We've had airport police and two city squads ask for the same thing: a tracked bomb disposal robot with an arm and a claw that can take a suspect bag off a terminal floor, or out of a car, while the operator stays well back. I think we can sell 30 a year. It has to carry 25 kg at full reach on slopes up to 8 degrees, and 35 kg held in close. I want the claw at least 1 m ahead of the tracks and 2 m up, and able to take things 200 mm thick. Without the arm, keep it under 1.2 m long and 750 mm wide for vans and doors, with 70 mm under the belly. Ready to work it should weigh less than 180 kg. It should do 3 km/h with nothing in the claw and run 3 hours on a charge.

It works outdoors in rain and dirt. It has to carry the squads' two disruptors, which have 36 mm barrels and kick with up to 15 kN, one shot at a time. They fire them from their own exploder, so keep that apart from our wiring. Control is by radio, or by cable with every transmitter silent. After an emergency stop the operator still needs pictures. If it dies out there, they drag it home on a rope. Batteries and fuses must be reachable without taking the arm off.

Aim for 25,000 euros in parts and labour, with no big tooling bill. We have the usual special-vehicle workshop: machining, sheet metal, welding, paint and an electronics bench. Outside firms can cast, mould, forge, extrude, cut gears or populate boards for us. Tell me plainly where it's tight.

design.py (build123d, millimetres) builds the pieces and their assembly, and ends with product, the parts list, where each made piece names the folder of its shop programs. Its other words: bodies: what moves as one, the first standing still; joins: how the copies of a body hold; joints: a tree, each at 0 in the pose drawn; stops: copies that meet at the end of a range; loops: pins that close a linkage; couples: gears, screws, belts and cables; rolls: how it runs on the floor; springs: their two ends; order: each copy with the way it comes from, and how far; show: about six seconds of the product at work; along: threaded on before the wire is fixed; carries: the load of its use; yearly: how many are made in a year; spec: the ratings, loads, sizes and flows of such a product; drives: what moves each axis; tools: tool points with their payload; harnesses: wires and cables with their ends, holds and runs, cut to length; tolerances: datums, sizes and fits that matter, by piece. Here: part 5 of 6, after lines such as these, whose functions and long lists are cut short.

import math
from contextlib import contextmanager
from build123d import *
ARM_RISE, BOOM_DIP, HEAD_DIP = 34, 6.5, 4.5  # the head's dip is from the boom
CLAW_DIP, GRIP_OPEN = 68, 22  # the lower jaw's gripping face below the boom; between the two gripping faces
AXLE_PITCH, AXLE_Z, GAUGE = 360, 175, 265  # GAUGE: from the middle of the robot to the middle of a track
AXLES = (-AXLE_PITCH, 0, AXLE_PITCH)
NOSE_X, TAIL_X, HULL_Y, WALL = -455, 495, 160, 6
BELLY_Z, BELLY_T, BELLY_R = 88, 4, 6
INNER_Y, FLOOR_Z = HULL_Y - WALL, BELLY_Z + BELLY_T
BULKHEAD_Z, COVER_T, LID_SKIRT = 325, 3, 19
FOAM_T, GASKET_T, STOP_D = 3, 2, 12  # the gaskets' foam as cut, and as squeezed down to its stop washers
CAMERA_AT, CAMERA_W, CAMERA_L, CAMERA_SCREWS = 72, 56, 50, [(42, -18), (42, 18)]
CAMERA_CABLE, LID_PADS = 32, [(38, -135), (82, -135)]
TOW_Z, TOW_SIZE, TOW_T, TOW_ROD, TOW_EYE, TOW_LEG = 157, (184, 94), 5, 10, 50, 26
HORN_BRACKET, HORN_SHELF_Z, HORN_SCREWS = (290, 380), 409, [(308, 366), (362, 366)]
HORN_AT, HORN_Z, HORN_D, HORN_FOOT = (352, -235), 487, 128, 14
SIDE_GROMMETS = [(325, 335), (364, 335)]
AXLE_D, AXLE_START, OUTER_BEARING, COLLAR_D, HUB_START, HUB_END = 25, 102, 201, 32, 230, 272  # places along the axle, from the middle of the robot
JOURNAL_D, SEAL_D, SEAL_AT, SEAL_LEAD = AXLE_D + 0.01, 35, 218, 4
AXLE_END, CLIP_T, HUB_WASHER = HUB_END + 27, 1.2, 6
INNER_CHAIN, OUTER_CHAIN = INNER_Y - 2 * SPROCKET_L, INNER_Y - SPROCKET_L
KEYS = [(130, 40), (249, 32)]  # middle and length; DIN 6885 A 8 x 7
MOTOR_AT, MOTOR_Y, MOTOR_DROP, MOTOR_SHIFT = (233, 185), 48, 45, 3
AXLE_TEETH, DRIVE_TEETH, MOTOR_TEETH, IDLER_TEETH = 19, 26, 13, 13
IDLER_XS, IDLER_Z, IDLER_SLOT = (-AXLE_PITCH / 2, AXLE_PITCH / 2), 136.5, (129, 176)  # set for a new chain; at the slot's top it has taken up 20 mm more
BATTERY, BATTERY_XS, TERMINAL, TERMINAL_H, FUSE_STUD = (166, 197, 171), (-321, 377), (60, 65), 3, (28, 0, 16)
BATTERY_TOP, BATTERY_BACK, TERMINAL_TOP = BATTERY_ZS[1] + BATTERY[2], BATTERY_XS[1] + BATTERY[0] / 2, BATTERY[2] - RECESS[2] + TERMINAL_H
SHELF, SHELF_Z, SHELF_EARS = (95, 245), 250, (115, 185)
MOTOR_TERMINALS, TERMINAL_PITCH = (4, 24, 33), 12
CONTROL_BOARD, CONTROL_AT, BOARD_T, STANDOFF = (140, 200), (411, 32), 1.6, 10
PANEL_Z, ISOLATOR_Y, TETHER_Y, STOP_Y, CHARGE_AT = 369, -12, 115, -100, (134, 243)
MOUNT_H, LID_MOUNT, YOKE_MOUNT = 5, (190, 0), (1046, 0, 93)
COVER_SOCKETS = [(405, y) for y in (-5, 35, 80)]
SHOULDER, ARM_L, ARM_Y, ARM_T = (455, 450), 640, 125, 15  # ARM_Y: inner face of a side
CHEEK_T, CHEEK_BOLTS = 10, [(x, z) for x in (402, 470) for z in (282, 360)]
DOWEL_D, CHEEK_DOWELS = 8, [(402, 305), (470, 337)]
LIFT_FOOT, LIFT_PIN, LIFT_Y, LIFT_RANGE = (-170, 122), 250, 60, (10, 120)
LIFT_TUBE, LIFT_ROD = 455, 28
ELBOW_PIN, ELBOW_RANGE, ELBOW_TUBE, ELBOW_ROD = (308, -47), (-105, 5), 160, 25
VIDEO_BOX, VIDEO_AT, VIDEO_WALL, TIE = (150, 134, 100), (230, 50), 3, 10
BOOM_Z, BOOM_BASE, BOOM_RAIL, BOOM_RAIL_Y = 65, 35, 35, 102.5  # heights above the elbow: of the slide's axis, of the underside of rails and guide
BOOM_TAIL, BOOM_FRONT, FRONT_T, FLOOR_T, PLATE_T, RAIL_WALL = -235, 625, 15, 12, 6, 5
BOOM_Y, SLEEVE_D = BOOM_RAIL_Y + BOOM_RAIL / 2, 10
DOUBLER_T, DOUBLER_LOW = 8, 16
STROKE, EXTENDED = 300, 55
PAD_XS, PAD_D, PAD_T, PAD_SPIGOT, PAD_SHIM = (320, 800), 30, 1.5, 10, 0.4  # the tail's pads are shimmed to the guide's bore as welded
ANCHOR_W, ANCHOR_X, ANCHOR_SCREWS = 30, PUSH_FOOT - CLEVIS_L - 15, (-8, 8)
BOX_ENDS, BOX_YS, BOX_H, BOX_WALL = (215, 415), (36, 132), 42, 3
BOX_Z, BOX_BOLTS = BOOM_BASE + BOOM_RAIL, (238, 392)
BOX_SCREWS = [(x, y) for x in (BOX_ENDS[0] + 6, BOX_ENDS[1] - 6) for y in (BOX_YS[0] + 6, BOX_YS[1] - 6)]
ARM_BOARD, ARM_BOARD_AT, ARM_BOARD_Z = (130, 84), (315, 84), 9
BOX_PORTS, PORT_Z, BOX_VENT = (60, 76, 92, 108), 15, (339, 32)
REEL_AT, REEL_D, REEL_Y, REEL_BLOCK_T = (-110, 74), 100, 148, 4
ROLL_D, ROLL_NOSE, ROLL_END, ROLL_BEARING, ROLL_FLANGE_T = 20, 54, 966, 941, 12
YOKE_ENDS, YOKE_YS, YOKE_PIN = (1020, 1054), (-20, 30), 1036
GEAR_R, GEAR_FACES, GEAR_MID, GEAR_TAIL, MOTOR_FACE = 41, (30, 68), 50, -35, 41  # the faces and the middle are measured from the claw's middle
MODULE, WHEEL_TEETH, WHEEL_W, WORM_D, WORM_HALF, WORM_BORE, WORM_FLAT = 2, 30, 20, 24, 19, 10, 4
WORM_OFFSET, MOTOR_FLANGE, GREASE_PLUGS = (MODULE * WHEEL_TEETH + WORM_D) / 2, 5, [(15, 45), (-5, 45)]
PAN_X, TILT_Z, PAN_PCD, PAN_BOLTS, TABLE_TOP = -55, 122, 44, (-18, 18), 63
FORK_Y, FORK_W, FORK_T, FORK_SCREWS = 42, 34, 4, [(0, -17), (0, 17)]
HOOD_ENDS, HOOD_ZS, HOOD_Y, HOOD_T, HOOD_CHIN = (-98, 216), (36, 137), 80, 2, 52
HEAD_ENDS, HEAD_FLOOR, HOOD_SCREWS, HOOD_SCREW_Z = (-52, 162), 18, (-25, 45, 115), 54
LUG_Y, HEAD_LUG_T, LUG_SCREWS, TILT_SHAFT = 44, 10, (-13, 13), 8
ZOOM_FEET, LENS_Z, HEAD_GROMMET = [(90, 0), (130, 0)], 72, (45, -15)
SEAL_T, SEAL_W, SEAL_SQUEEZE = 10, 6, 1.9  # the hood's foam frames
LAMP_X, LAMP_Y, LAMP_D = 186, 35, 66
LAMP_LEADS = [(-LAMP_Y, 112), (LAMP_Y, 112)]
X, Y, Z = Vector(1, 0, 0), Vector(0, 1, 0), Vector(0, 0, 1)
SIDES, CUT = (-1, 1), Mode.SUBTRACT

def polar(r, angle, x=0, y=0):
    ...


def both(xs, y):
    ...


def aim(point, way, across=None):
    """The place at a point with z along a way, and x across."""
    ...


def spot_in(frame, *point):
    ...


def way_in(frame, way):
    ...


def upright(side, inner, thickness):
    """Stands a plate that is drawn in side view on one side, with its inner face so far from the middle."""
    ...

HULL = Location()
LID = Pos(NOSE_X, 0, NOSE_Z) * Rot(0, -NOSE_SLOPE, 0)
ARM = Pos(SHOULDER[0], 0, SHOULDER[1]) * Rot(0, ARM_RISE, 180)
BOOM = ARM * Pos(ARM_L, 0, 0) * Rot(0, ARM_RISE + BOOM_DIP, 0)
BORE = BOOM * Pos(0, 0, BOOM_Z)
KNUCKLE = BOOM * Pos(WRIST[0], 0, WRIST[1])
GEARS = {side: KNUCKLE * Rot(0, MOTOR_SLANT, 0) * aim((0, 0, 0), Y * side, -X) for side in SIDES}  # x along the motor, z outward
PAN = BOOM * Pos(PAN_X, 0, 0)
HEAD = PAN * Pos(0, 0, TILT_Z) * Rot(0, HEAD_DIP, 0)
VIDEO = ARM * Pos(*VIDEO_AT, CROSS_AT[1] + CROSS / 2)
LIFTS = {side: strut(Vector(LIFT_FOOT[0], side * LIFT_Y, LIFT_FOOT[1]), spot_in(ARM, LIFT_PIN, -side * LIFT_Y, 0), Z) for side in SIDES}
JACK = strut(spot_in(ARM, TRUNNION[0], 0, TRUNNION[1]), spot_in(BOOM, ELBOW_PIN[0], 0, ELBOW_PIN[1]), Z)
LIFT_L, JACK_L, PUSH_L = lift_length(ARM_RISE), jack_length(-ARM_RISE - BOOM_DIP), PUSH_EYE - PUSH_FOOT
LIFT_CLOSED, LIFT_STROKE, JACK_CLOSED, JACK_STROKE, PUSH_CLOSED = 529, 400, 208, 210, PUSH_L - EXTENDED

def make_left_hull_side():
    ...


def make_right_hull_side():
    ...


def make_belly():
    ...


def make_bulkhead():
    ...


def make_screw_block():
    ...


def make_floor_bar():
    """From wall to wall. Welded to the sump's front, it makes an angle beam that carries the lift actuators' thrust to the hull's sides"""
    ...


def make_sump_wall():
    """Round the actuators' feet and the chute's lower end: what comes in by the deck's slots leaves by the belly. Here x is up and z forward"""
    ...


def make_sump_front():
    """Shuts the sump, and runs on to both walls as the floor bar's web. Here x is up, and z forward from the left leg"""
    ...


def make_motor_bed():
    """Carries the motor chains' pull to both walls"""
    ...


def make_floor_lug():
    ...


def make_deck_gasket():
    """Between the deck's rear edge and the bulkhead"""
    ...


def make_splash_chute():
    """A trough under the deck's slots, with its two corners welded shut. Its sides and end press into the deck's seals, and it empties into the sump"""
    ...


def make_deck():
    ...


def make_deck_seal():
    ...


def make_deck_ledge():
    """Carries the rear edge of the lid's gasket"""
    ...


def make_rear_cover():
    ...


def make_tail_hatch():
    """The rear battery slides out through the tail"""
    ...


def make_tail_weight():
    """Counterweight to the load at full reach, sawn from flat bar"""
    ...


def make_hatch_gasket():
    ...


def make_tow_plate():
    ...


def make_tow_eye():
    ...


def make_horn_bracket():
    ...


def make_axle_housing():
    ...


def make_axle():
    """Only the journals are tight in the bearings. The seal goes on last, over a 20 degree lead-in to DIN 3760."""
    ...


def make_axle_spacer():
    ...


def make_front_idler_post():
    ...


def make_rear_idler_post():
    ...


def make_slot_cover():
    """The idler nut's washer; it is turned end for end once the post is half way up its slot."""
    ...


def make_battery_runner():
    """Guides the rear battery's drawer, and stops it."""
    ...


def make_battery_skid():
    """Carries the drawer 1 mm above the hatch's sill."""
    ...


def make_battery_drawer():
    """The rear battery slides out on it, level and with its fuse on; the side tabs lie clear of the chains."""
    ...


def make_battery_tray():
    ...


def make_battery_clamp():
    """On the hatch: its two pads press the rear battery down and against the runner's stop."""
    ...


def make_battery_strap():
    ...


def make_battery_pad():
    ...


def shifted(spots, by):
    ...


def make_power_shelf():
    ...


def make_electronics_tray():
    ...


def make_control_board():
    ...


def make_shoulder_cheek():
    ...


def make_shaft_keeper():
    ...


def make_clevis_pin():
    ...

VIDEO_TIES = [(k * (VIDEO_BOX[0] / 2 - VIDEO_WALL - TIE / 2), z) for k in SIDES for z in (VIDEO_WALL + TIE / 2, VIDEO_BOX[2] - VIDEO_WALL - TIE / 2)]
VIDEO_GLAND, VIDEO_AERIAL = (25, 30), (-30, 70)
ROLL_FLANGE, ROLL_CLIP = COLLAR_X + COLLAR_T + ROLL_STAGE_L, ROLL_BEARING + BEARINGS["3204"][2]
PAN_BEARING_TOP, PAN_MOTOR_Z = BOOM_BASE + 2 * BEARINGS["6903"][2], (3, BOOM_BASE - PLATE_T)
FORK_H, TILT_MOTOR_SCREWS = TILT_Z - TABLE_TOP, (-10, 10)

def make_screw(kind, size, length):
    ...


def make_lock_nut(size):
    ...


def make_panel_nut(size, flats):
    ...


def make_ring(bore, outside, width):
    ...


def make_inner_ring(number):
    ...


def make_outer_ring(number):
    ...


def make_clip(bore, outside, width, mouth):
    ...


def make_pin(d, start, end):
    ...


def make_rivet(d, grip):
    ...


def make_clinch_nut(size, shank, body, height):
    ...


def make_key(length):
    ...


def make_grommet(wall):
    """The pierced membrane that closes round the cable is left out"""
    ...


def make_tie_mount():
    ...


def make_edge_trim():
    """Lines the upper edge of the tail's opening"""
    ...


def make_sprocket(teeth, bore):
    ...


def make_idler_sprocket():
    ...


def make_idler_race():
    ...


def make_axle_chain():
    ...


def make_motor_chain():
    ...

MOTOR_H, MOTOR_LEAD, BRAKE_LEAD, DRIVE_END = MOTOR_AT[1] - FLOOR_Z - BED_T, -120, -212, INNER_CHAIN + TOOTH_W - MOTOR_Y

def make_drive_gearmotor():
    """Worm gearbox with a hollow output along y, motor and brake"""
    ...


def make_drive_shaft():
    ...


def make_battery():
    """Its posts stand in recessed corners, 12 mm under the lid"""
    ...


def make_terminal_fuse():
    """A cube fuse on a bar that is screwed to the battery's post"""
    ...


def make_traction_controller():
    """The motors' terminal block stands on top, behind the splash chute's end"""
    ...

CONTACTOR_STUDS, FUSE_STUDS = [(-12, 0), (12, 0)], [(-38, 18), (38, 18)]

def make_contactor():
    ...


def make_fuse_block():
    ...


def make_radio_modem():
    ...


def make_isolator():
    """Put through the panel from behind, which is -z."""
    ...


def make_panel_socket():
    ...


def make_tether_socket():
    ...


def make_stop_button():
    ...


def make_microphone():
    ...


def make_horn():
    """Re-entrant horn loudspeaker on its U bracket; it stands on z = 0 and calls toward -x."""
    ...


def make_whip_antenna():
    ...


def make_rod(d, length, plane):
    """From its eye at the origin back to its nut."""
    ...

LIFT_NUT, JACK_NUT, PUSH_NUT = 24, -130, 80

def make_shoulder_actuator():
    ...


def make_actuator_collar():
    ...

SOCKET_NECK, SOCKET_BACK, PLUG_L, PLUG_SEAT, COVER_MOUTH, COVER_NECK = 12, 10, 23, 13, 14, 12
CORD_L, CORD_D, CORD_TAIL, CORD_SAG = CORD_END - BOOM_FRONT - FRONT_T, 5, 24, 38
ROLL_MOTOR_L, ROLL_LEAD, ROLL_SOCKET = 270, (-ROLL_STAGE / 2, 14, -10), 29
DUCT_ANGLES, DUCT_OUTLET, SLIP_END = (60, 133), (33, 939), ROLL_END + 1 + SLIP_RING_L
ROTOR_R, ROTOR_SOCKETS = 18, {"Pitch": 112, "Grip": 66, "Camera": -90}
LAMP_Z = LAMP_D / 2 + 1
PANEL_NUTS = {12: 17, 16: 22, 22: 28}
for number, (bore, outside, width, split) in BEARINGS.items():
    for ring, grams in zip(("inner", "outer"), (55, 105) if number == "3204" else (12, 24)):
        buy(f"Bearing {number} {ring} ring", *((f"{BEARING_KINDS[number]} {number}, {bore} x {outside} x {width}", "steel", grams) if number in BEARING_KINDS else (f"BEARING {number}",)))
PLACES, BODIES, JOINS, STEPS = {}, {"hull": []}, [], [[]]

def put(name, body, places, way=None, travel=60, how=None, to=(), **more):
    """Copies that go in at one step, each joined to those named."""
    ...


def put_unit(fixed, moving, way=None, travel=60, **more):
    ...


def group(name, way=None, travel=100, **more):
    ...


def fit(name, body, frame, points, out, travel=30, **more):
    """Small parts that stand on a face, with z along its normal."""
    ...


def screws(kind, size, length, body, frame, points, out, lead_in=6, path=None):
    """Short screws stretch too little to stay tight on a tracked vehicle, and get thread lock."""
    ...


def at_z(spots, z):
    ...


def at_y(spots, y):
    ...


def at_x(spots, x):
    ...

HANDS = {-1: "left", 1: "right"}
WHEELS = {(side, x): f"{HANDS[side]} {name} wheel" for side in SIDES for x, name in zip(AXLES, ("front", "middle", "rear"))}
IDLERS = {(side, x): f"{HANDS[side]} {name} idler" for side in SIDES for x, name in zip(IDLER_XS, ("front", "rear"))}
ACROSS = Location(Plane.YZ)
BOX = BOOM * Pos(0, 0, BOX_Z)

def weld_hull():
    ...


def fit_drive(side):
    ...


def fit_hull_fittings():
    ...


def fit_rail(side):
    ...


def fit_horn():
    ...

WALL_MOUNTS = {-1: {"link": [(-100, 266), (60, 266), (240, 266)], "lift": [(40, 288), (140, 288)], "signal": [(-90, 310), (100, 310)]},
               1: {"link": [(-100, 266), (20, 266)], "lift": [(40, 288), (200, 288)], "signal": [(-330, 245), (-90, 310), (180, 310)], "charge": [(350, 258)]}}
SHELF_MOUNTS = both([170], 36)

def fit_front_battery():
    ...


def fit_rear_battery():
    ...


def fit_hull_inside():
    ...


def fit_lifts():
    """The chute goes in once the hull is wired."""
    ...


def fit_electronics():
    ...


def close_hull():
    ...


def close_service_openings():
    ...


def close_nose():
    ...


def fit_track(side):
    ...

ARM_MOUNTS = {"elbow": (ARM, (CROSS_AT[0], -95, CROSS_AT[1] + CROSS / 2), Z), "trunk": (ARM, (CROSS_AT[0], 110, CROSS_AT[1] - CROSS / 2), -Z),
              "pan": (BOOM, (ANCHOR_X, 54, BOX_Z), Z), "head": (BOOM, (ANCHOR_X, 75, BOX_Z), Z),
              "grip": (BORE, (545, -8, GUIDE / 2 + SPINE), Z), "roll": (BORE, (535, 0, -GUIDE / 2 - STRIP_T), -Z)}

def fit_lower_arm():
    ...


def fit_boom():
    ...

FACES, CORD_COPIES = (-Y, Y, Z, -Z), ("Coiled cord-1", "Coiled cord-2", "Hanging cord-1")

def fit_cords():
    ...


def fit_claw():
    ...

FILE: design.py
def fit_head():
    body, left, up, table = "head", -Y, way_in(HEAD, Z), PAN * Pos(0, 0, TABLE_TOP)
    put("Tilt fork", "turntable", table, way_in(PAN, Z))
    screws("Button screw", 4, 12, "turntable", table, at_z(FORK_SCREWS, FORK_T), Z)
    put_unit(("Tilt gearmotor", "turntable", table * aim((0, FORK_Y - FORK_T, FORK_H), Y)), ("Tilt motor shaft", body, HEAD * aim((0, FORK_Y - FORK_T, 0), Y)), path=[[0, 17, 0], list(up * 60)])
    screws("Button screw", 3, 8, "turntable", table, [(x, FORK_Y, FORK_H) for x in TILT_MOTOR_SCREWS], Y)
    put("Tilt drive lug", body, HEAD * upright(1, LUG_Y, HEAD_LUG_T), left, 30)
    fit("Set screw", body, HEAD, [(0, LUG_Y + HEAD_LUG_T / 2, -13)], -Z, 15)
    put("Tilt idler lug", body, HEAD * upright(-1, LUG_Y, HEAD_LUG_T), -left, 30)
    fit("Tilt screw", "turntable", table, [(0, -FORK_Y, FORK_H)], -Y)
    put("Lock nut M6", "turntable", table * aim((0, FORK_T - FORK_Y, FORK_H), Y), path=[list(left * 9), list(up * 50)])
    with group("head tray", up):
        tray = put("Head tray", body, HEAD)
        for side in SIDES:
            fit("Clinch nut M4", body, HEAD, [(x, side * (HOOD_Y - 2 * HOOD_T), HOOD_SCREW_Z) for x in HOOD_SCREWS], -Y * side, how="press", to=tray)
        fit("Head grommet", body, HEAD, [(*HEAD_GROMMET, HEAD_FLOOR)], Z)
        fit("Head grommet", body, HEAD, at_x(LAMP_LEADS, HEAD_ENDS[1]), -X)
        put("Hood seal", body, [HEAD * Pos(x, 0, 0) * ACROSS for x in (HEAD_ENDS[0] + HOOD_T, HEAD_ENDS[1] - HOOD_T - SEAL_T)], up, 130, "glue", tray)
        put("Zoom camera", body, HEAD, path=[list(way_in(HEAD, X) * -12), list(up * 130)])
        screws("Button screw", 4, 10, body, HEAD, at_z(ZOOM_FEET, HEAD_FLOOR), -Z)
        seal = put("Window gasket", body, HEAD * Pos(HEAD_ENDS[1], 0, 0) * ACROSS, way_in(HEAD, X), 30, "glue", tray)
        put("Head window", body, HEAD * Pos(HEAD_ENDS[1] + GASKET_T, 0, 0) * ACROSS, way_in(HEAD, X), 30, "glue", seal)
    screws("Button screw", 4, 10, body, HEAD, at_z(both(LUG_SCREWS, LUG_Y + HEAD_LUG_T / 2), HEAD_FLOOR + HOOD_T), Z)
    with group("hood", up, 130):
        put("Head hood", body, HEAD)
        put("Lamp bracket", body, HEAD * Pos(LAMP_X, 0, HOOD_ZS[1]), up)
        for name, side in (("Spot lamp", -1), ("Flood lamp", 1)):
            lamp = HEAD * Pos(LAMP_X, side * LAMP_Y, HOOD_ZS[1] + COVER_T)
            put_unit((name, body, lamp), (f"{name} lens", body, lamp * aim((17, 0, LAMP_Z), X)), up)
        fit("Panel nut M12", body, HEAD, at_z(both([LAMP_X], LAMP_Y), HOOD_ZS[1] - HOOD_T), -Z)
    for side in SIDES:
        screws("Button screw", 4, 10, body, HEAD, [(x, side * HOOD_Y, HOOD_SCREW_Z) for x in HOOD_SCREWS], Y * side)


def close_boxes():
    """Lid and ends close on a film of liquid gasket, which isn't drawn"""
    put("Junction lid", "boom", BOX * Pos(0, 0, BOX_H), way_in(BOX, Z))
    screws("Button screw", 4, 10, "boom", BOX, at_z(BOX_SCREWS, BOX_H + COVER_T), Z)
    put("Video box end", "lower arm", VIDEO * upright(-1, VIDEO_BOX[1] / 2, COVER_T), way_in(VIDEO, Z), 110)
    screws("Button screw", 4, 10, "lower arm", VIDEO, at_y(VIDEO_TIES, -VIDEO_BOX[1] / 2 - COVER_T), -Y)


weld_hull()
for hand in SIDES:
    fit_drive(hand)
fit_hull_fittings()
fit_front_battery()
fit_hull_inside()
fit_electronics()
fit_rear_battery()
fit_lifts()
fit_horn()
close_hull()
fit_lower_arm()
for hand in SIDES:
    fit_rail(hand)
    fit_track(hand)
close_nose()
fit_boom()
fit_cords()
fit_claw()
fit_head()
close_boxes()
close_service_openings()


# Wiring

def sensed(axis):
    """The plug of a motor with a potentiometer."""
    return ["+3V3", f"{axis}_POT", "GND", f"{axis}_A", None, f"{axis}_B"]


def doubled(axis, weighed=False):
    """The plug of a large motor with a potentiometer: each leg has two contacts and two cores."""
    return ["+3V3", f"{axis}_POT", "GND", f"{axis}_LOAD" if weighed else None, None, f"{axis}_A", f"{axis}_A", None, f"{axis}_B", f"{axis}_B"]


def encoded(axis, *more):
    """The plug of a motor whose absolute encoder, on a shared RS-485 pair, keeps count without power."""
    return ["+12V", "ANGLE_P", "ANGLE_N", *more, f"{axis}_A", "GND", f"{axis}_B"]


def trunk_plug(supply, video_return):
    """CAN and video each have a screened twisted pair; the video's return meets ground on the arm board only."""
    return ["CANH", "CANL", "ARM_VIDEO", video_return, supply, "GND", "+24V_LOGIC", "GND"]


CONTROL_PLUGS = {
    "J1": ["GND", "+24V"], "J2": doubled("LIFT_L"), "J3": doubled("LIFT_R"), "J4": doubled("ELBOW", weighed=True), "J5": trunk_plug("+24V_ARM", "VIDEO_RETURN"),
    "J6": ["+3V3", "DRIVE_L_ENC1", "DRIVE_L_ENC2", "+24V_BRAKE_L", "GND", "BRAKE_L"], "J7": ["+3V3", "DRIVE_R_ENC1", "DRIVE_R_ENC2", "+24V_BRAKE_R", "GND", "BRAKE_R"],
    "J8": [None, "DRIVE_RX", "GND", "DRIVE_TX"],  # pin 1 stays empty: the like plug beside it has 12 V there
    "J9": ["STOP", "COIL"], "J10": ["+12V", "NOSE_VIDEO", "GND", None], "J11": ["+12V", "MIC", "GND", None],
    "J12": ["RS485_A", "RS485_B", "TETHER_VIDEO", "VIDEO_N", "MIC", "GND", "RADIOS_GATE", "GND"], "J13": ["+12V_RADIOS", "RADIO_VIDEO", "VIDEO_N", "MIC", "GND", None],
    "J14": ["+24V_LOGIC", "STOP"], "J15": ["+12V_RADIOS", "RADIO_TX", "RADIO_RX", "GND"], "J16": ["HORN", None, "GND"], "J17": ["+24V_LOGIC", "+24V_BRAKES"],
}
ARM_PLUGS = {
    "J1": trunk_plug("+24V", "GND"), "J2": sensed("SLIDE"), "J3": sensed("PAN"), "J5": encoded("ROLL", "+24V_ROLL", "ROLL_BRAKE"), "J6": encoded("GRIP"), "J7": encoded("PITCH", "WRIST_VIDEO", "GND"), "J8": ["+12V", "CLAW_VIDEO", "GND", None],
    "J4": ["+3V3", "TILT_POT", "GND", "+12V", "HEAD_VIDEO", "ZOOM_TX", "TILT_A", "GND", "TILT_B", "+24V_LAMPS", "FLOOD", "SPOT"],
}
CONTROL_EDGE, ARM_EDGE = -CONTROL_BOARD[0] / 2, ARM_BOARD[0] / 2
UNDER_SOCKETS = shifted(COVER_SOCKETS, (-CONTROL_AT[0], -CONTROL_AT[1]))
CONTROL_SOCKETS = {
    **{ref: ("Micro-Fit flat", (CONTROL_EDGE, y)) for ref, y in (("J9", -84), ("J6", -71), ("J8", -26), ("J10", -12), ("J7", 50), ("J11", 66))},
    "J2": ("Mini-Fit flat", (CONTROL_EDGE, -48)), "J3": ("Mini-Fit flat", (CONTROL_EDGE, 24)), "J1": ("XT90", (-30, 54), 90), "J17": ("Mini-Fit", (-40, 76)), "J12": ("JST XH", (-40, 90)),
    "J13": ("Micro-Fit", UNDER_SOCKETS[0], 90), "J5": ("Mini-Fit", UNDER_SOCKETS[1], 90), "J4": ("Mini-Fit", UNDER_SOCKETS[2], 90),
    "J14": ("JST XH", (60, -40)), "J15": ("JST XH", (48, -80)), "J16": ("JST XH", (-40, -92)),
}
ARM_SOCKETS = {
    **{ref: ("Micro-Fit flat", (-ARM_EDGE, y)) for ref, y in (("J2", -26), ("J3", -11.5))}, "J4": ("Micro-Fit flat", (-ARM_EDGE, 7.5)), "J1": ("Mini-Fit flat", (-ARM_EDGE, 29)),
    **{ref: ("Micro-Fit flat", (ARM_EDGE, y - ARM_BOARD_AT[1])) for ref, y in zip(("J5", "J6", "J7", "J8"), BOX_PORTS)},
}
SOCKET_PEGS = {  # by kind and number of pins
    **{("Micro-Fit flat", pins): [(4.7, 0)] for pins in (2, 4, 6)}, ("Micro-Fit flat", 8): both([4.7], 2.35), ("Micro-Fit flat", 12): both([4.7], 5.35),
    ("Mini-Fit flat", 8): both([6.6], 6.3), ("Mini-Fit flat", 10): both([6.6], 8.4),
}
COLOURS = ["white", "brown", "green", "yellow", "grey", "pink", "blue", "red", "black", "violet", "orange", "turquoise"]  # after DIN 47100
LIGHT_LOADS = {"+24V_LOGIC": 1.1, "+24V_LAMPS": 0.7, "FLOOD": 0.35, "SPOT": 0.35, "+24V_ROLL": 0.2, "ROLL_BRAKE": 0.2}
LIFT_AMPS, ELBOW_AMPS, PUSH_AMPS, ROLL_AMPS, TRUNK_AMPS = 9.2, 11.7, 4.2, 5, 7
ARM_AMPS = 2 * LIFT_AMPS + ELBOW_AMPS + TRUNK_AMPS
HULL_LAID, BOOM_LAID = "@tail hatch", CORD_COPIES[-1]
HARNESSES, THREADED = [], {"fitted_in_place": True}  # wires that are threaded bare, and crimped or spliced afterwards


def end(copy, by, at, out, frame=None, **more):
    """A terminal, in the frame of its piece unless another is given."""
    name, _, count = copy.rpartition("-")
    frame = frame or PLACES[name][int(count) - 1]
    return {"on": copy, "by": by, "at": list(spot_in(frame, *at)), "out": list(way_in(frame, Vector(out).normalized())), **more}


def ring(copy, size, at, out):
    """On a stud that stands along the piece's z."""
    return end(copy, f"ring M{size}", at, out, row=end(copy, "", at, Z * at[2])["out"])


def socket(board, ref):
    way = {"out": list(-X)} if board == "Control" and CONTROL_SOCKETS[ref][0].endswith("flat") else {}
    return {"board": f"{board} board-1", "ref": ref, "keyed": "a numbered sleeve, and the length of the lead", **THREADED, **way}


def tie(copy, frame, at, along=X):
    return {"tie": copy, "at": list(spot_in(frame, *at)), "along": list(way_in(frame, Vector(along).normalized()))}


def nearest(name, point):
    return f"{name}-{1 + min(range(len(PLACES[name])), key=lambda k: (PLACES[name][k].position - point).length)}"


def mounted(frame, at, along=X):
    return tie(nearest("Tie mount", spot_in(frame, *at)), frame, at, along)


def on_mount(name, d, along=X):
    frame, at, out = ARM_MOUNTS[name]
    return mounted(frame, Vector(at) + out * (MOUNT_H + d / 2), along)

def along_wall(side, row, d):
    return [mounted(HULL, (x, side * (INNER_Y - MOUNT_H - d / 2), z)) for x, z in WALL_MOUNTS[side][row]]


def gland(name, frame, at, along):
    point = spot_in(frame, *at)
    return {"by": nearest(name, point), "at": list(point), "along": list(way_in(frame, along))}


def led(frame, *points):
    return [spot_in(frame, *point) for point in points]


def harness(name, *way, **conductors):
    """One run from end to end, through holds and the points by which the fitter leads it."""
    ends, holds, run, lengths = {"a": way[0], "b": way[-1]}, {}, [], iter(CUT_LENGTHS[name])
    for k, item in enumerate(way[:-1]):
        if isinstance(item, dict):
            label = f"hold {len(holds) + 1}" if k else "a"
            holds.update({label: item} if k else {})
            run += [label, next(lengths)]
        else:
            run.append(list(item))
    HARNESSES.append({"name": name, "ends": ends, "holds": holds, "runs": [run + ["b"]], **conductors})


def branched(name, runs, **parts):
    HARNESSES.append({"name": name, "runs": [[run[0], length, *run[1:]] for run, length in zip(runs, CUT_LENGTHS[name])], **parts})


def wire(name, net, size, amps, *way, after=HULL_LAID):
    harness(name, *way, wires=[[net, "a.1", "b.1", size, amps]], after=after)


def cable(name, kind, d, nets, amps, *way, heavy="", after=HULL_LAID):
    """Pin to pin. The cores of a motor, or of a supply and its return, carry the amps, in the heavy size if one is given."""
    legs = [k for k, net in enumerate(nets) if net and net.endswith(("_A", "_B")) and "RS485" not in net]
    feeds = [k for k, net in enumerate(nets) if net and net.startswith(("+24V", "+12V", "STOP", "HORN")) and not (legs and heavy)][:1]
    returns = [nets.index(net) for net in ("BRAKE_L", "BRAKE_R", "COIL", "GND", "STOP") if net in nets][:len(feeds)]
    loaded = legs + feeds + returns
    share = amps / max(1, len(legs) / 2)
    cores = [[net, str(k + 1), str(k + 1), f"{COLOURS[k]} {heavy * (k in loaded)}".strip(), share if k in loaded else LIGHT_LOADS.get(net, 0.1)] for k, net in enumerate(nets) if net]
    harness(name, *way, cables=[{"kind": kind, "d": d, "from": "a", "to": "b", "cores": cores}], after=after)


def to_control(name, ref, kind, d, amps, *way, **more):
    cable(name, kind, d, CONTROL_PLUGS[ref], amps, *way, socket("Control", ref), **more)


def to_arm(name, ref, kind, d, amps, *way, after=BOOM_LAID, **more):
    cable(name, kind, d, ARM_PLUGS[ref], amps, *way, socket("Arm", ref), after=after, **more)


CUT_LENGTHS = {
    "Battery link": [185, 165, 190, 92], "Battery plus": [170, 125, 115], "Battery minus": [71], "Fuse to isolator": [200], "Isolator to contactor": [225],
    "Contactor to controller": [135], "Arm fuse feed": [155], "Logic fuse feed": [205], "Board supply": [215], "Arm supply": [135, 135, 57], "Left drive": [165], "Left brake": [185, 220],
    "Left lift": [195, 103, 275], "Right drive": [165], "Right brake": [185, 220], "Right lift": [185, 165, 190], "Traction link": [110], "Contactor coil": [155],
    "Microphone": [150, 260, 280, 170], "Nose camera": [135, 215], "Nose camera feed": [53, 200, 340], "Tether": [140], "Stop button": [145], "Radio": [100], "Horn": [280], "Whip antenna": [165],
    "Video": [105, 260], "Stub antenna": [60], "Elbow": [405, 295], "Trunk": [315, 235, 610, 118], "Telescope": [470, 170], "Pan": [170, 125, 150],
    "Head feed": [270, 95, 150], "Claw camera": [155, 120], "Pitch feed": [185, 100], "Grip feed": [110, 200], "Roll feed": [125, 190], "Roll motor": [110],
    "Pitch brushes": [48], "Grip brushes": [55], "Pitch motor": [130], "Grip motor": [130, 240], "Head": [27, 31, 135, 65, 235, 250], "Charge": [52, 135, 85, 155],
    "Video socket": [105], "Trunk socket": [105], "Elbow socket": [105], "Wrist camera": [38],
}


def wire_power():
    minus = (TERMINAL[0], -TERMINAL[1], TERMINAL_TOP)
    red, black = "16 mm2 red flex", "16 mm2 black flex"  # all that lies behind the batteries' 100 A fuses alone
    wire("Battery link", "MID", black, 45, ring("Battery-1", 6, minus, X), (-170, -115, 262), *along_wall(-1, "link", 7.6), ring("Terminal fuse-2", 6, FUSE_STUD, (1, -1, 0)))
    wire("Battery plus", "BAT", red, 45, ring("Terminal fuse-1", 6, FUSE_STUD, (0.4, -1, 0)), (-170, 122, 270), *along_wall(1, "link", 7.6), ring("Fuse block-1", 6, (*FUSE_STUDS[0], 23), -X))
    wire("Battery minus", "GND", black, 45, ring("Battery-2", 6, minus, (1, 0.4, 0)), end("Traction controller-1", "screw", (45, 40, 15), X))
    wire("Fuse to isolator", "BAT", red, 45, ring("Fuse block-1", 6, (*FUSE_STUDS[1], 23), X), (262, 105, 280), (292, 70, 305), (296, 55, 350), ring("Isolator-1", 8, (12, 0, -37), X))
    wire("Isolator to contactor", "KEYED", red, 45, ring("Isolator-1", 8, (-12, 0, -37), -X), (296, -85, 358), (270, -125, 320), (215, -138, 311), ring("Contactor-1", 6, (*CONTACTOR_STUDS[0], 52), -Y))
    wire("Contactor to controller", "+24V", red, 45, ring("Contactor-1", 6, (*CONTACTOR_STUDS[1], 52), X), (262, -92, 294), (272, -60, 274), end("Traction controller-1", "screw", (45, -40, 15), X))
    wire("Arm fuse feed", "+24V", red, ARM_AMPS + 1, end("Traction controller-1", "screw", (45, -24, 10), X), (268, -5, 252), (268, 55, 252), end("Fuse block-1", "screw", (50, -23, 6), X))
    wire("Logic fuse feed", "KEYED", red, 3, ring("Isolator-1", 8, (-12, 0, -39), Y), (286, -16, 318), (266, 22, 294), (262, 68, 274), (254, 92, 268), end("Fuse block-1", "screw", (50, -9, 14), X))
    harness("Board supply", {**socket("Control", "J17")}, (345, 116, 352), (318, 128, 300), (280, 130, 260), end("Fuse block-1", "screw", (50, 21, 6), X, row=list(Y), pitch=7), after=HULL_LAID,
            wires=[["+24V_LOGIC", "a.1", "b.1", "AWG18 orange silicone", 3], ["+24V_BRAKES", "a.2", "b.2", "AWG18 yellow silicone", 1]])
    branched("Arm supply", [["board", [360, 92, 378], [330, 100, 350], "fork"], ["fork", [285, 114, 256], "fuses"], ["fork", "minus"]], after=HULL_LAID,
             ends={"board": {**socket("Control", "J1"), "mm2": 10}, "fuses": end("Fuse block-1", "screw", (50, 6, 6), X), "minus": ring("Battery-2", 6, (*minus[:2], minus[2] + 2), -Y)},
             holds={"fork": {"at": [322, 108, 312], "along": [-0.3, 0, -0.95]}},
             wires=[["+24V", "board.2", "fuses.1", "10 mm2 red silicone", ARM_AMPS], ["GND", "board.1", "minus.1", "10 mm2 black silicone", ARM_AMPS + 3]])
    branched("Charge", [["inlet", "fork"], ["fork", [365, 124, 270], "minus"], ["fork", "wall"], ["wall", [240, 149, 261], "fuses"]], after=HULL_LAID,
             ends={"inlet": end("Charge socket-1", "lead", (0, 0, -20), -Z, row=list(Y), pitch=5), "fuses": end("Fuse block-1", "screw", (35, 29, 8), Y), "minus": ring("Battery-2", 6, (*minus[:2], minus[2] + 3), (-0.6, -1, 0))},
             holds={"fork": {"at": [425, CHARGE_AT[0], 256], "along": list(X)}, "wall": along_wall(1, "charge", 3)[0]},
             wires=[["CHARGE", "inlet.1", "fuses.1", "AWG16 red silicone", 8], ["GND", "inlet.2", "minus.1", "AWG16 black silicone", 8]])


def wire_hull():
    x, y, z = MOTOR_TERMINALS
    for k, (side, hand) in enumerate(HANDS.items(), 1):
        motor, hand = f"Drive gearmotor-{k}", hand.title()
        harness(f"{hand} drive", end(motor, "lead", (MOTOR_LEAD, 0, 3), Z, row=list(Y), pitch=7), (124, side * 42, 250), (150, side * 30, 286),
                end("Traction controller-1", "screw", (x, side * y, z), -X, row=list(Y), pitch=TERMINAL_PITCH),
                wires=[[f"DRIVE_{hand[0]}_{leg}", f"a.{pin}", f"b.{pin}", f"6 mm2 {colour} flex", 22] for pin, leg, colour in ((1, "A", "red"), (2, "B", "black"))], after=HULL_LAID)
        to_control(f"{hand} brake", f"J{5 + k}", "6x0.25 cable", 4.6, 0.5, end(motor, "lead", (BRAKE_LEAD, 0, -2), Z), (50, side * 36, 218), (110, side * 25, 232),
                   mounted(HULL, (*SHELF_MOUNTS[k - 1], SHELF_Z - MOUNT_H - 2.3)), *([(260, -22, 243), (284, -36, 275), (296, -39, 308)] if side < 0 else [(262, 70, 242), (287, 82, 270), (304, 84, 305)]))
        to_control(f"{hand} lift", f"J{1 + k}", "7x0.25 flexible cable", 7, LIFT_AMPS, end(f"Shoulder actuator-{k}", "lead", (150, side * 30, 56), Y * side), (-75, side * 128, 286), *along_wall(side, "lift", 7),
                   *([(158, -120, 296), (170, -70, 308), (230, -25, 314)] if side < 0 else [(232, 120, 296), (255, 66, 308)]), heavy="0.75 mm2", after="Shoulder actuator-2")
    to_control("Traction link", "J8", "3x0.14 screened cable", 3.8, 0.1, end("Traction controller-1", "screw", (45, 6, 18), X))
    to_control("Contactor coil", "J9", "2x0.5 cable", 4, 0.2, end("Contactor-1", "lead", (*polar(26, 60), 44), polar(1, 60)), (250, -56, 308))
    to_control("Microphone", "J11", "3x0.14 screened cable", 3.4, 0.1, end("Microphone-1", "lead", (0, 0, -14), -Z), (-405, 143, 205), *along_wall(1, "signal", 3.4), (270, 120, 316))
    pair = {"by": "M8 3", "at": [-165, -128, 300], "body": "hull", **THREADED}  # parts under the lid
    to_control("Nose camera feed", "J10", "3x0.14 screened cable", 3, 0.2, {**pair, "out": list(X), "mates": "Nose camera.b"}, *along_wall(-1, "signal", 3), (150, -124, 320), (198, -106, 326), (214, -60, 324), (245, 10, 320))
    cable("Nose camera", "3x0.14 screened cable", 3, CONTROL_PLUGS["J10"], 0.2, end("Nose camera-1", "lead", (18, 0, 8), X), *led(LID, (CAMERA_AT + CAMERA_CABLE + 2, 0, 6), (135, 0, -10)),
          mounted(LID, (*LID_MOUNT, GASKET_T - MOUNT_H - 1.5)), (-232, -30, 300), (-255, -75, 292), (-245, -120, 294), {**pair, "out": list(-X), "mates": "Nose camera feed.a"}, after="@nose lid")
    to_control("Tether", "J12", "4x2x0.14 screened cable", 4.8, 0.1, end("Tether socket-1", "solder", (0, 0, -20), -Z), (345, 134, 368))
    to_control("Stop button", "J14", "2x0.34 cable", 4, 0.2, end("Stop button-1", "screw", (0, 0, -34), -Z), (436, -70, 369), (455, -25, 360))
    to_control("Radio", "J15", "4x0.25 cable", 4, 0.3, end("Radio modem-1", "lead", (24, 0, 24), Z), (447, -77, 352))
    coax, horn = SIDE_GROMMETS
    to_control("Horn", "J16", "2x0.34 cable", 4, 0.6, end("Horn-1", "lead", (42, 0, HORN_Z - HORN_SHELF_Z - 35), -Z), (394, -215, 392), (380, -190, 350), (horn[0], -HULL_Y, horn[1]), (366, -100, 346), after="@horn bracket")
    harness("Whip antenna", end("Whip antenna-1", "SMA", (0, 0, -12), -Z), (345, -186, 345), (coax[0], -HULL_Y, coax[1]), (330, -122, 322), end("Radio modem-1", "SMA", (-36, 0, 14), -X),
            cables=[{"kind": "coax", "d": 2.5, "from": "a", "to": "b"}], after="@horn bracket")


def port(end_wall, k):
    """Points on both sides of a grommet of the junction box, from outside."""
    return led(BOX, *[(BOX_ENDS[end_wall] + SIDES[end_wall] * x, BOX_PORTS[k], PORT_Z) for x in (14, -4)])


def through_cover(name, ref, copy, plug, amps, key):
    """A socket's leads, long enough to plug in before the rear cover shuts. Gives the plug that goes on it outside."""
    used = [(k, net) for k, net in enumerate(CONTROL_PLUGS[ref], 1) if net]
    heavy = {"J13": (), "J5": (5, 6), "J4": (6, 7, 9, 10)}[ref]
    back = end(copy, "lead", (0, 0, -COVER_NECK), -Z, row=list(Y), pitch=1.5)
    x, y, z = back["at"]
    harness(f"{name} socket", back, (x + 14, y, z - 14), (x + 36, y, z - 26), (x + 14, y, z - 38), {**socket("Control", ref), "fitted_in_place": False}, after=HULL_LAID,
            wires=[[net, f"a.{pin}", f"b.{k}", f"AWG{18 if k in heavy else 24} {COLOURS[pin - 1]} silicone", amps if k in heavy else LIGHT_LOADS.get(net, 0.5)] for pin, (k, net) in enumerate(used, 1)])
    return end(copy, f"{plug} {len(used)}", (0, 0, COVER_MOUTH), Z, keyed=f"coding {key}")


def live(ref):
    return [net for net in CONTROL_PLUGS[ref] if net]


def wire_arm():
    video = through_cover("Video", "J13", "Video socket-1", "M12", 0.5, "A")
    trunk = through_cover("Trunk", "J5", "Arm socket-1", "M17", TRUNK_AMPS, "1")
    elbow = through_cover("Elbow", "J4", "Arm socket-2", "M17", ELBOW_AMPS / 2, "2")
    back, arm_laid = -VIDEO_BOX[0] / 2, "Set screw-2"
    cable("Video", "3x2x0.14 screened robot cable", 5.4, live("J13"), 0.5, end("Video transmitter-1", "lead", (18, VIDEO_GLAND[0], VIDEO_GLAND[1] - VIDEO_WALL), -X),
               gland("Small gland", VIDEO, (back - 7, *VIDEO_GLAND), -X), (440, -66, 570), (430, -25, 520), {**video, **THREADED}, after=arm_laid)
    harness("Stub antenna", end("Video transmitter-1", "SMA", (18, VIDEO_AERIAL[0], 50), -X), end("Stub antenna-1", "SMA", (0, 0, -10), -Z), cables=[{"kind": "coax", "d": 2.5, "from": "a", "to": "b"}], after=arm_laid)
    cable("Elbow", "8x0.25 screened robot cable", 8, live("J4"), ELBOW_AMPS, end("Elbow actuator-1", "lead", (-90, -21, 36), -Y), *led(ARM, (465, -75, -20), (400, -100, -20), (320, -98, 50)),
               on_mount("elbow", 8), *led(ARM, (150, -80, 85), (100, -60, 45)), elbow, heavy="1 mm2", after=arm_laid)
    cable("Trunk", "4x2x0.34 screened robot cable", 8, trunk_plug("+24V_ARM>+24V", "VIDEO_RETURN>GND"), TRUNK_AMPS, trunk, *led(ARM, (90, 5, 25), (115, 70, 15), (165, 104, 12)),
          on_mount("trunk", 8), tie("Arm side-2", ARM, (450, ARM_Y - 4, -6)), *led(ARM, (560, 108, -35)), *led(BOOM, (30, 104, -50), (90, 126, -4)),
          tie("Rail doubler-2", BOOM, (142, BOOM_Y + DOUBLER_T + 4, 52), (1, 0, 1)), *port(0, 3), socket("Arm", "J1"), heavy="AWG16", after=BOOM_LAID)
    to_arm("Telescope", "J2", "5x0.25 cable", 5.6, PUSH_AMPS, end("Telescope actuator-1", "lead", (205, 0, -73), -Z), *led(BOOM, (335, -72, -62), (260, -78, -75), (195, -78, -135), (150, -70, -110), (135, -30, -10)),
           tie("Push anchor-1", BOOM, (ANCHOR_X + ANCHOR_W / 2 + 2.8, 0, 52), (0, 0.5, 1)), *led(BOOM, (150, 40, 88)), *port(0, 0), heavy="0.5 mm2")
    inner = BOOM_Y - BOOM_RAIL
    to_arm("Pan", "J3", "5x0.14 cable", 4, 0.3, end("Pan gearmotor-1", "lead", (-27, 12, 16), -X), *led(BOOM, (-108, 34, 26), (-86, 64, 40)), tie("Left boom rail-1", BOOM, (-10, inner - 2, 46)),
           on_mount("pan", 4), *port(0, 1))
    # Each pair has its own screen: the video lies with the camera's ground, and the tilt motor's legs with each other
    to_arm("Head feed", "J4", "6x2x0.14 screened cable", 5.6, 0.7, end("Pan slip ring-1", "lead", (-7, 0, -0.5), -X), *led(BOOM, (-115, 8, 5), (-130, 38, 30), (-92, 66, 52)), tie("Left boom rail-1", BOOM, (10, inner - 2.8, 60)),
           on_mount("head", 5.6), *port(0, 2))
    to_arm("Claw camera", "J8", "3x0.14 screened cable", 3.8, 0.1, end("Claw camera-1", "lead", (0, 0, -FRONT_T), -Z), tie("Left boom rail-1", BOOM, (500, 104, BOX_Z + 1.9)), *port(1, 3))
    pitch, grip, roll = [end(copy, "lead", (0, 0, 0), -X) for copy in CORD_COPIES]
    to_arm("Pitch feed", "J7", "4x2x0.14 screened cable", CORD_D, 2.5, pitch, tie("Left boom rail-1", BOOM, (482, 89, BOX_Z + CORD_D / 2), (1, -0.2, 0)), *port(1, 2), heavy="0.5 mm2")
    to_arm("Grip feed", "J6", "6x0.14 cable", CORD_D, 2.5, grip, on_mount("grip", CORD_D, (1, -1, 0)), *port(1, 1), heavy="0.5 mm2")
    to_arm("Roll feed", "J5", "8x0.14 cable", CORD_D, ROLL_AMPS, roll, on_mount("roll", CORD_D, (1, -1, 0)), *led(BOOM, (485, 48, 48)), *port(1, 0), heavy="0.5 mm2")


def wire_claw():
    """The slide parts at the cords' plugs on its collar, and the claw at three plugs on the slip ring's rotor."""
    def tail(k):
        return end(f"Cord socket-{k + 1}", "mould", (0, 0, SOCKET_BACK), Z)

    def rotor(name, plug):
        angle = ROTOR_SOCKETS[name]
        return end("Roll slip rotor-1", plug, (*polar(ROTOR_R, angle), (SLIP_END + YOKE_ENDS[0]) / 2), polar(1, angle), row=list(way_in(BOOM, X)), keyed=f"the {name.lower()} plug's own key")

    def lead(name, nets, *way, amps=2.5):
        cable(name, f"{len(nets)}x0.14 robot cable", CORD_D, nets, amps, *way, heavy="0.5 mm2", after=laid)

    laid = "Wide washer-2"
    lead("Roll motor", ARM_PLUGS["J5"], tail(2), *led(BOOM, (928, -50, 26), (928, -62, 56), (916, -58, 77)), end("Roll gearmotor-1", "lead", ROLL_LEAD, -X), amps=ROLL_AMPS)
    for k, name, ref in ((0, "Pitch", "J7"), (1, "Grip", "J6")):
        lead(f"{name} brushes", ARM_PLUGS[ref], tail(k), end("Roll slip ring-1", "lead", (*polar(DUCT_OUTLET[0], DUCT_ANGLES[k]), DUCT_OUTLET[1]), polar(1, DUCT_ANGLES[k])))
    lead("Pitch motor", encoded("PITCH"), rotor("Pitch", "push-pull 6"), *led(BOOM, (1000, -14, 138), (992, 25, 138)), end("Jaw gearmotor-1", "lead", (19, 0, 112), X))
    lead("Grip motor", encoded("GRIP"), rotor("Grip", "push-pull 6"), *led(BOOM, (1026, 38, 132), (1044, 40, 112)), mounted(BOOM, Vector(YOKE_MOUNT) + Z * (MOUNT_H + 2.3), Y),
         *led(BOOM, (1068, -56, 103), (1088, -98, 72), (1064, -106, 35)), end("Jaw gearmotor-2", "lead", (0, 19, 52), Y))
    cable("Wrist camera", "3x0.14 cable", 3, ["+12V", "WRIST_VIDEO", "GND"], 0.1, {**rotor("Camera", "M8 3"), **THREADED}, end("Wrist camera-1", "lead", (0, 0, -8), -Z), after=laid)


def wire_head():
    nets, (spot, flood) = ARM_PLUGS["J4"], LAMP_LEADS
    pins = ["tilt.1", "tilt.2", "tilt.3", "camera.1", "camera.2", "camera.3", "tilt.4", "camera.4", "tilt.5", "flood.1", "flood.2", "spot.2"]
    runs = [["ring", "fork"], ["fork", "tilt"], ["fork", *map(list, led(PAN, (20, 12, 96), (55, 10, 92), (55, -12, 112))), "tray"], ["tray", "camera"],
            *[["tray", *map(list, led(HEAD, (60, y, 100), (HEAD_ENDS[1], y, z))), name] for name, (y, z) in (("spot", spot), ("flood", flood))]]
    branched("Head", runs, after="@head tray",
             ends={"ring": end("Pan slip rotor-1", "lead", (0, 0, 52), Z), "tilt": end("Tilt gearmotor-1", "JST GH 5", (0, 14, -50), Y, row=list(Y), **THREADED),
                   "camera": end("Zoom camera-1", "JST GH 4", (75, 0, LENS_Z), -X, row=list(Y), **THREADED),
                   "spot": end("Spot lamp-1", "solder", (0, 0, -12), -Z, row=list(Y), pitch=3), "flood": end("Flood lamp-1", "solder", (0, 0, -12), -Z, row=list(Y), pitch=3)},
             holds={"fork": {"at": list(spot_in(PAN, 0, 0, 78)), "along": list(way_in(PAN, Z))},
                    "tray": {"by": "glue", "on": "Head grommet-1", "at": list(spot_in(HEAD, *HEAD_GROMMET, HEAD_FLOOR + 1)), "along": list(way_in(HEAD, Z))}},
             wires=[[net, f"ring.{k + 1}", pin, f"AWG28 {COLOURS[k]} PTFE", 0.4] for k, (net, pin) in enumerate(zip(nets, pins))] + [["+24V_LAMPS", "ring.10", "spot.1", "AWG28 violet PTFE", 0.4]])


wire_power()
wire_hull()
wire_arm()
wire_claw()
wire_head()


# Motion. The arm's hinges count upward, the grip opens, the wheels roll forward.
# Each range is that of its axis alone, and each axis has an absolute sensor. The controller also keeps the claw off hull and floor, the sum of wrist pitch
# and grip to 133, the panned head off the boom's rails and reel, and the boom under 60 degrees from level, as a load over the top would tip the robot backward.
# Tipping: the elbow actuator's load cell weighs the load, moving or not, and the control board's accelerometer gives the slope. From them and the arm's place the
# controller works out the energy that would tip the robot, and holds the speed so that a dead stop on the spring brakes (17 J at 1 m/s) has half of it at most,
# and the braking to half of what lifts the tail. With 25 kg at full reach it tips at 15.9 degrees: 0.8 m/s on the level (26 J), 0.4 m/s facing down
# 8 degrees (6.4 J). With the telescope in it tips at 24 degrees: 0.8 m/s on that slope (27 J). Beyond these, only moves that gain margin are let through

def hinge(name, on, moves, at, axis=Y, **more):
    return {"name": name, "type": "hinge", "on": on, "moves": moves, "at": list(at), "axis": list(axis), **more}


def actuator_joints(name, on, frame, length, closed, stroke):
    return [hinge(f"{name} swing", on, name, frame.position),
            {"name": f"{name} stroke", "type": "slide", "on": name, "moves": f"{name} rod", "at": list(frame.position), "axis": list(way_in(frame, X)), "range": [closed - length, closed + stroke - length]}]


def on_body(name, body):
    return [copy for copy in BODIES[body] if copy.rpartition("-")[0] == name]


ELBOW_BEND = -ARM_RISE - BOOM_DIP
JOINTS = [
    *[hinge(wheel, "hull", wheel, (x, side * GAUGE, AXLE_Z), -Y) for (side, x), wheel in WHEELS.items()],
    *[hinge(f"{hand} drive", "hull", f"{hand} drive", (MOTOR_AT[0], side * MOTOR_Y, MOTOR_AT[1]), -Y) for side, hand in HANDS.items()],
    *[hinge(idler, "hull", idler, (x, side * (INNER_CHAIN if x < 0 else OUTER_CHAIN), IDLER_Z), -Y) for (side, x), idler in IDLERS.items()],
    hinge("shoulder", "hull", "lower arm", ARM.position, range=[end - ARM_RISE for end in LIFT_RANGE]),
    hinge("elbow", "lower arm", "boom", BOOM.position, range=[end - ELBOW_BEND for end in ELBOW_RANGE], after={"shoulder": 50}),
    *[joint for side, hand in HANDS.items() for joint in actuator_joints(f"{hand} lift", "hull", LIFTS[side], LIFT_L, LIFT_CLOSED, LIFT_STROKE)],
    *actuator_joints("elbow jack", "lower arm", JACK, JACK_L, JACK_CLOSED, JACK_STROKE),
    {"name": "telescope", "type": "slide", "on": "boom", "moves": "slide", "at": list(spot_in(BORE, PAD_XS[1], 0, 0)), "axis": list(way_in(BOOM, X)), "range": [-EXTENDED, STROKE - EXTENDED]},
    hinge("claw roll", "slide", "wrist", spot_in(BORE, (ROLL_BEARING + ROLL_CLIP) / 2, 0, 0), way_in(BOOM, X)),
    hinge("wrist pitch", "wrist", "lower jaw", KNUCKLE.position, range=[-25, 155], after={"grip": -GRIP_OPEN}),
    hinge("grip", "lower jaw", "upper jaw", KNUCKLE.position, range=[-GRIP_OPEN, 100]),
    *[hinge(f"{name} worm", on, f"{name} worm", spot_in(GEARS[side], 0, -side * WORM_OFFSET, GEAR_MID), way_in(GEARS[side], X)) for name, on, side in (("pitch", "wrist", 1), ("grip", "lower jaw", -1))],
    hinge("camera pan", "boom", "turntable", spot_in(PAN, 0, 0, PAN_BEARING_TOP), way_in(PAN, Z), range=[-178, 178]),
    hinge("camera tilt", "turntable", "head", HEAD.position, range=[HEAD_DIP - 20, HEAD_DIP + 90]),
    hinge("reel", "boom", "reel", spot_in(BOOM, REEL_AT[0], REEL_Y, REEL_AT[1]), holds_by=["Wave washer-1", "Drag washer-2"]),
]
LOOPS = [{"between": [f"{hand} lift rod", "lower arm"], "at": list(spot_in(LIFTS[side], LIFT_L, 0, 0)), "axis": list(Y)} for side, hand in HANDS.items()]
LOOPS.append({"between": ["elbow jack rod", "boom"], "at": list(spot_in(JACK, JACK_L, 0, 0)), "axis": list(Y)})
COUPLES = [{"follows": f"{name} worm", "drive": joint, "ratio": WHEEL_TEETH, "between": [f"Worm-{k}", f"Worm wheel-{k}"], "unit": True} for k, name, joint in ((1, "pitch", "wrist pitch"), (2, "grip", "grip"))]
# Only the wheels and the claw's roll have true brakes; the other axes hold without power by their self-locking screws and worms
DRIVES = [
    # Both actuators, of 3.5 kN each, lift together: 1,280 to 1,750 N m while the arm reaches forward, falling to 710 at the rear end of its range
    {"joint": "shoulder", "by": ["Shoulder actuator-1", "Shoulder actuator rod-1"], "rated": 1000, "peak": 1500, "speed": 5, "brake": True},
    {"joint": "elbow", "by": ["Elbow actuator-1", "Elbow actuator rod-1"], "rated": 610, "peak": 750, "speed": 5, "brake": True},  # 10 kN on its shortest lever, of 61 mm
    {"joint": "telescope", "by": ["Telescope actuator-1", "Telescope actuator rod-1"], "rated": 1500, "peak": 1800, "speed": 25, "brake": True},
    {"joint": "claw roll", "by": ["Roll gearmotor-1", "Roll motor shaft-1"], "rated": 70, "peak": 90, "speed": 48, "brake": True},  # 0.16 N m x 750 x 0.6
    {"joint": "wrist pitch", "by": ["Jaw gearmotor-1", "Jaw motor shaft-1"], "rated": 80, "peak": 100, "speed": 10, "brake": True},  # 6.7 N m x 30 x 0.4
    {"joint": "grip", "by": ["Jaw gearmotor-2", "Jaw motor shaft-2"], "rated": 80, "peak": 100, "speed": 10, "brake": True},  # the same, for 560 N at the tips
    {"joint": "camera pan", "by": ["Pan gearmotor-1", "Pan motor sleeve-1"], "rated": 3, "peak": 4.5, "speed": 30, "brake": True},
    {"joint": "camera tilt", "by": ["Tilt gearmotor-1", "Tilt motor shaft-1"], "rated": 4.5, "peak": 6, "speed": 20, "brake": True},
]
for k, (side, hand) in enumerate(HANDS.items()):
    front, middle, rear = (WHEELS[side, x] for x in AXLES)
    COUPLES += [{"follows": f"{hand} drive", "drive": rear, "between": [f"Motor sprocket-{k + 1}", f"Drive sprocket-{k + 1}"], "belt": f"Motor chain-{k + 1}"},
                {"follows": middle, "drive": rear, "between": [on_body("Axle sprocket", middle)[0], on_body("Axle sprocket", rear)[0]], "belt": f"Axle chain-{2 * k + 1}"},
                {"follows": front, "drive": middle, "between": [on_body("Axle sprocket", front)[0], on_body("Axle sprocket", middle)[1]], "belt": f"Axle chain-{2 * k + 2}"}]
    for x, wheel, chain in zip(IDLER_XS, (front, rear), (2 * k + 2, 2 * k + 1)):
        idler = IDLERS[side, x]
        COUPLES.append({"follows": idler, "drive": wheel, "between": [*on_body("Idler sprocket", idler), *on_body("Axle sprocket", wheel)], "belt": f"Axle chain-{chain}", "crossed": True})
    DRIVES.append({"joint": rear, "by": [f"Drive gearmotor-{k + 1}", f"Drive shaft-{k + 1}"], "rated": 60, "peak": 150, "speed": 360, "brake": True})  # 1.6 N m x 50 x 0.75
SHOW = [
    {"move": {"roll": 300, "camera pan": 50, "grip": 60}, "seconds": 1.2},
    {"light": True, "seconds": 0.2},
    {"move": {"shoulder": -14, "elbow": -3, "telescope": 140, "wrist pitch": 10, "camera pan": 0, "camera tilt": -10}, "seconds": 1.5},
    {"move": {"grip": -15}, "seconds": 0.6},
    {"move": {"shoulder": 50, "elbow": -40, "telescope": -50, "wrist pitch": 70, "claw roll": 90, "camera tilt": 15}, "seconds": 1.8},
    {"move": {"roll": 0, "shoulder": 0, "elbow": 0, "telescope": 0, "wrist pitch": 0, "claw roll": 0, "grip": 0, "camera tilt": 0}, "seconds": 1.5},
]


def copies(name, piece):
    return [where * piece for where in PLACES[name]]


if __name__ == "__main__":
    assembly = Compound(children=[
        *copies("Belly", make_belly()),  # Belly
        *copies("Floor bar", make_floor_bar()),  # Floor bar
        *copies("Floor lug", make_floor_lug()),  # Floor lug
        *copies("Motor bed", make_motor_bed()),  # Motor bed
        *copies("Battery runner", make_battery_runner()),  # Battery runner
        *copies("Edge trim", make_edge_trim()),  # Edge trim
        *copies("Battery drawer", make_battery_drawer()),  # Battery drawer
        *copies("Battery skid", make_battery_skid()),  # Battery skid
        *copies("Sump front", make_sump_front()),  # Sump front
        *copies("Sump wall", make_sump_wall()),  # Sump wall
        *copies("Left hull side", make_left_hull_side()),  # Left hull side
        *copies("Screw block", make_screw_block()),  # Screw block
        *copies("Right hull side", make_right_hull_side()),  # Right hull side
        *copies("Bulkhead", make_bulkhead()),  # Bulkhead
        *copies("Axle housing", make_axle_housing()),  # Axle housing
        *copies("Bearing 6205 outer ring", make_outer_ring("6205")),  # Bearing 6205 outer ring
        *copies("Bearing 6205 inner ring", make_inner_ring("6205")),  # Bearing 6205 inner ring
        *copies("Axle seal", make_ring(SEAL_D, 52, 7)),  # Axle seal
        *copies("Sunk screw M6x16, thread lock", make_screw("Sunk screw", 6, 16)),  # Sunk screw M6x16, thread lock
        *copies("Axle", make_axle()),  # Axle
        *copies("Sprocket key", make_key(KEYS[0][1])),  # Sprocket key
        *copies("Axle spacer", make_axle_spacer()),  # Axle spacer
        *copies("Axle sprocket", make_sprocket(AXLE_TEETH, AXLE_D)),  # Axle sprocket
        *copies("Axle circlip", make_clip(23.9, 31, CLIP_T, 4)),  # Axle circlip
        *copies("Drive sprocket", make_sprocket(DRIVE_TEETH, AXLE_D)),  # Drive sprocket
        *copies("Front idler post", make_front_idler_post()),  # Front idler post
        *copies("Rear idler post", make_rear_idler_post()),  # Rear idler post
        *copies("Idler race", make_idler_race()),  # Idler race
        *copies("Idler sprocket", make_idler_sprocket()),  # Idler sprocket
        *copies("Slot cover", make_slot_cover()),  # Slot cover
        *copies("Lock nut M12", make_lock_nut(12)),  # Lock nut M12
        *copies("Button screw M8x30", make_screw("Button screw", 8, 30)),  # Button screw M8x30
        *copies("Drive gearmotor", make_drive_gearmotor()),  # Drive gearmotor
        *copies("Drive shaft", make_drive_shaft()),  # Drive shaft
        *copies("Motor sprocket", make_sprocket(MOTOR_TEETH, 20)),  # Motor sprocket

        *copies("Shaft keeper", make_shaft_keeper()),  # Shaft keeper
        *copies("Button screw M8x16, thread lock", make_screw("Button screw", 8, 16)),  # Button screw M8x16, thread lock
        *copies("Washer M8", make_ring(8.4, 16, 1.6)),  # Washer M8
        *copies("Axle chain", make_axle_chain()),  # Axle chain
        *copies("Motor chain", make_motor_chain()),  # Motor chain
        *copies("Tow plate", make_tow_plate()),  # Tow plate
        *copies("Tow rivet", make_rivet(4, TOW_T + BELLY_T)),  # Tow rivet
        *copies("Tow eye", make_tow_eye()),  # Tow eye
        *copies("Hex bolt M8x20, thread lock", make_screw("Hex bolt", 8, 20)),  # Hex bolt M8x20, thread lock
        *copies("Lock nut M8", make_lock_nut(8)),  # Lock nut M8
        *copies("Microphone", make_microphone()),  # Microphone
        *copies("Panel nut M12", make_panel_nut(12, PANEL_NUTS[12])),  # Panel nut M12
        *copies("Shoulder cheek", make_shoulder_cheek()),  # Shoulder cheek
        *copies("Washer M10", make_ring(10.5, 20, 2)),  # Washer M10
        *copies("Hex bolt M10x35", make_screw("Hex bolt", 10, 35)),  # Hex bolt M10x35
        *copies("Cheek dowel", make_pin(DOWEL_D, 0, WALL + CHEEK_T)),  # Cheek dowel
        *copies("Lock nut M10", make_lock_nut(10)),  # Lock nut M10
        *copies("Charge socket", make_panel_socket()),  # Charge socket
        *copies("Panel nut M22", make_panel_nut(22, PANEL_NUTS[22])),  # Panel nut M22
        *copies("Battery tray", make_battery_tray()),  # Battery tray
        *copies("Battery", make_battery()),  # Battery
        *copies("Battery strap", make_battery_strap()),  # Battery strap
        *copies("Clinch nut M6", make_clinch_nut(6, 8.7, 11, 4)),  # Clinch nut M6
        *copies("Battery pad", make_battery_pad()),  # Battery pad
        *copies("Terminal fuse", make_terminal_fuse()),  # Terminal fuse
        *copies("Terminal bolt", make_screw("Hex bolt", 6, 12)),  # Terminal bolt
        *copies("Tail hatch", make_tail_hatch()),  # Tail hatch
        *copies("Tail weight", make_tail_weight()),  # Tail weight
        *copies("Battery clamp", make_battery_clamp()),  # Battery clamp
        *copies("Hatch gasket", make_hatch_gasket()),  # Hatch gasket
        *copies("Button screw M6x16, thread lock", make_screw("Button screw", 6, 16)),  # Button screw M6x16, thread lock
        *copies("Power shelf", make_power_shelf()),  # Power shelf
        *copies("Clinch nut M4", make_clinch_nut(4, 5.4, 7.9, 2)),  # Clinch nut M4
        *copies("Tie mount", make_tie_mount()),  # Tie mount
        *copies("Traction controller", make_traction_controller()),  # Traction controller
        *copies("Button screw M4x10, thread lock", make_screw("Button screw", 4, 10)),  # Button screw M4x10, thread lock
        *copies("Button screw M4x6, thread lock", make_screw("Button screw", 4, 6)),  # Button screw M4x6, thread lock
        *copies("Contactor", make_contactor()),  # Contactor
        *copies("Fuse block", make_fuse_block()),  # Fuse block
        *copies("Splash chute", make_splash_chute()),  # Splash chute
        *copies("Shoulder actuator", make_shoulder_actuator()),  # Shoulder actuator
        *copies("Shoulder actuator rod", make_rod(LIFT_ROD, LIFT_CLOSED - LIFT_NUT, Plane.XZ)),  # Shoulder actuator rod
        *copies("Actuator collar", make_actuator_collar()),  # Actuator collar
        *copies("Clevis pin", make_clevis_pin()),  # Clevis pin
        *copies("Pin clip", make_clip(9, 18.5, 1.1, 7.6)),  # Pin clip
        *copies("Electronics tray", make_electronics_tray()),  # Electronics tray
        *copies("Tray standoff", make_ring(3, 4.2, STANDOFF)),  # Tray standoff
        *copies("Radio modem", make_radio_modem()),  # Radio modem
        *copies("Control board", make_control_board()),  # Control board
        *copies("Button screw M3x8, thread lock", make_screw("Button screw", 3, 8)),  # Button screw M3x8, thread lock
        *copies("Isolator", make_isolator()),  # Isolator
        *copies("Tether socket", make_tether_socket()),  # Tether socket
        *copies("Stop button", make_stop_button()),  # Stop button
        *copies("Hull grommet", make_grommet(WALL)),  # Hull grommet
        *copies("Horn bracket", make_horn_bracket()),  # Horn bracket
        *copies("Horn", make_horn()),  # Horn
        *copies("Button screw M5x16", make_screw("Button screw", 5, 16)),  # Button screw M5x16
        *copies("Lock nut M5", make_lock_nut(5)),  # Lock nut M5
        *copies("Whip antenna", make_whip_antenna()),  # Whip antenna
        *copies("Button screw M6x20", make_screw("Button screw", 6, 20)),  # Button screw M6x20
        *copies("Lock nut M6", make_lock_nut(6)),  # Lock nut M6
        *copies("Deck gasket", make_deck_gasket()),  # Deck gasket
        *copies("Deck", make_deck()),  # Deck
        *copies("Deck seal", make_deck_seal()),  # Deck seal
        *copies("Deck ledge", make_deck_ledge()),  # Deck ledge
        *copies("Rear cover", make_rear_cover()),  # Rear cover
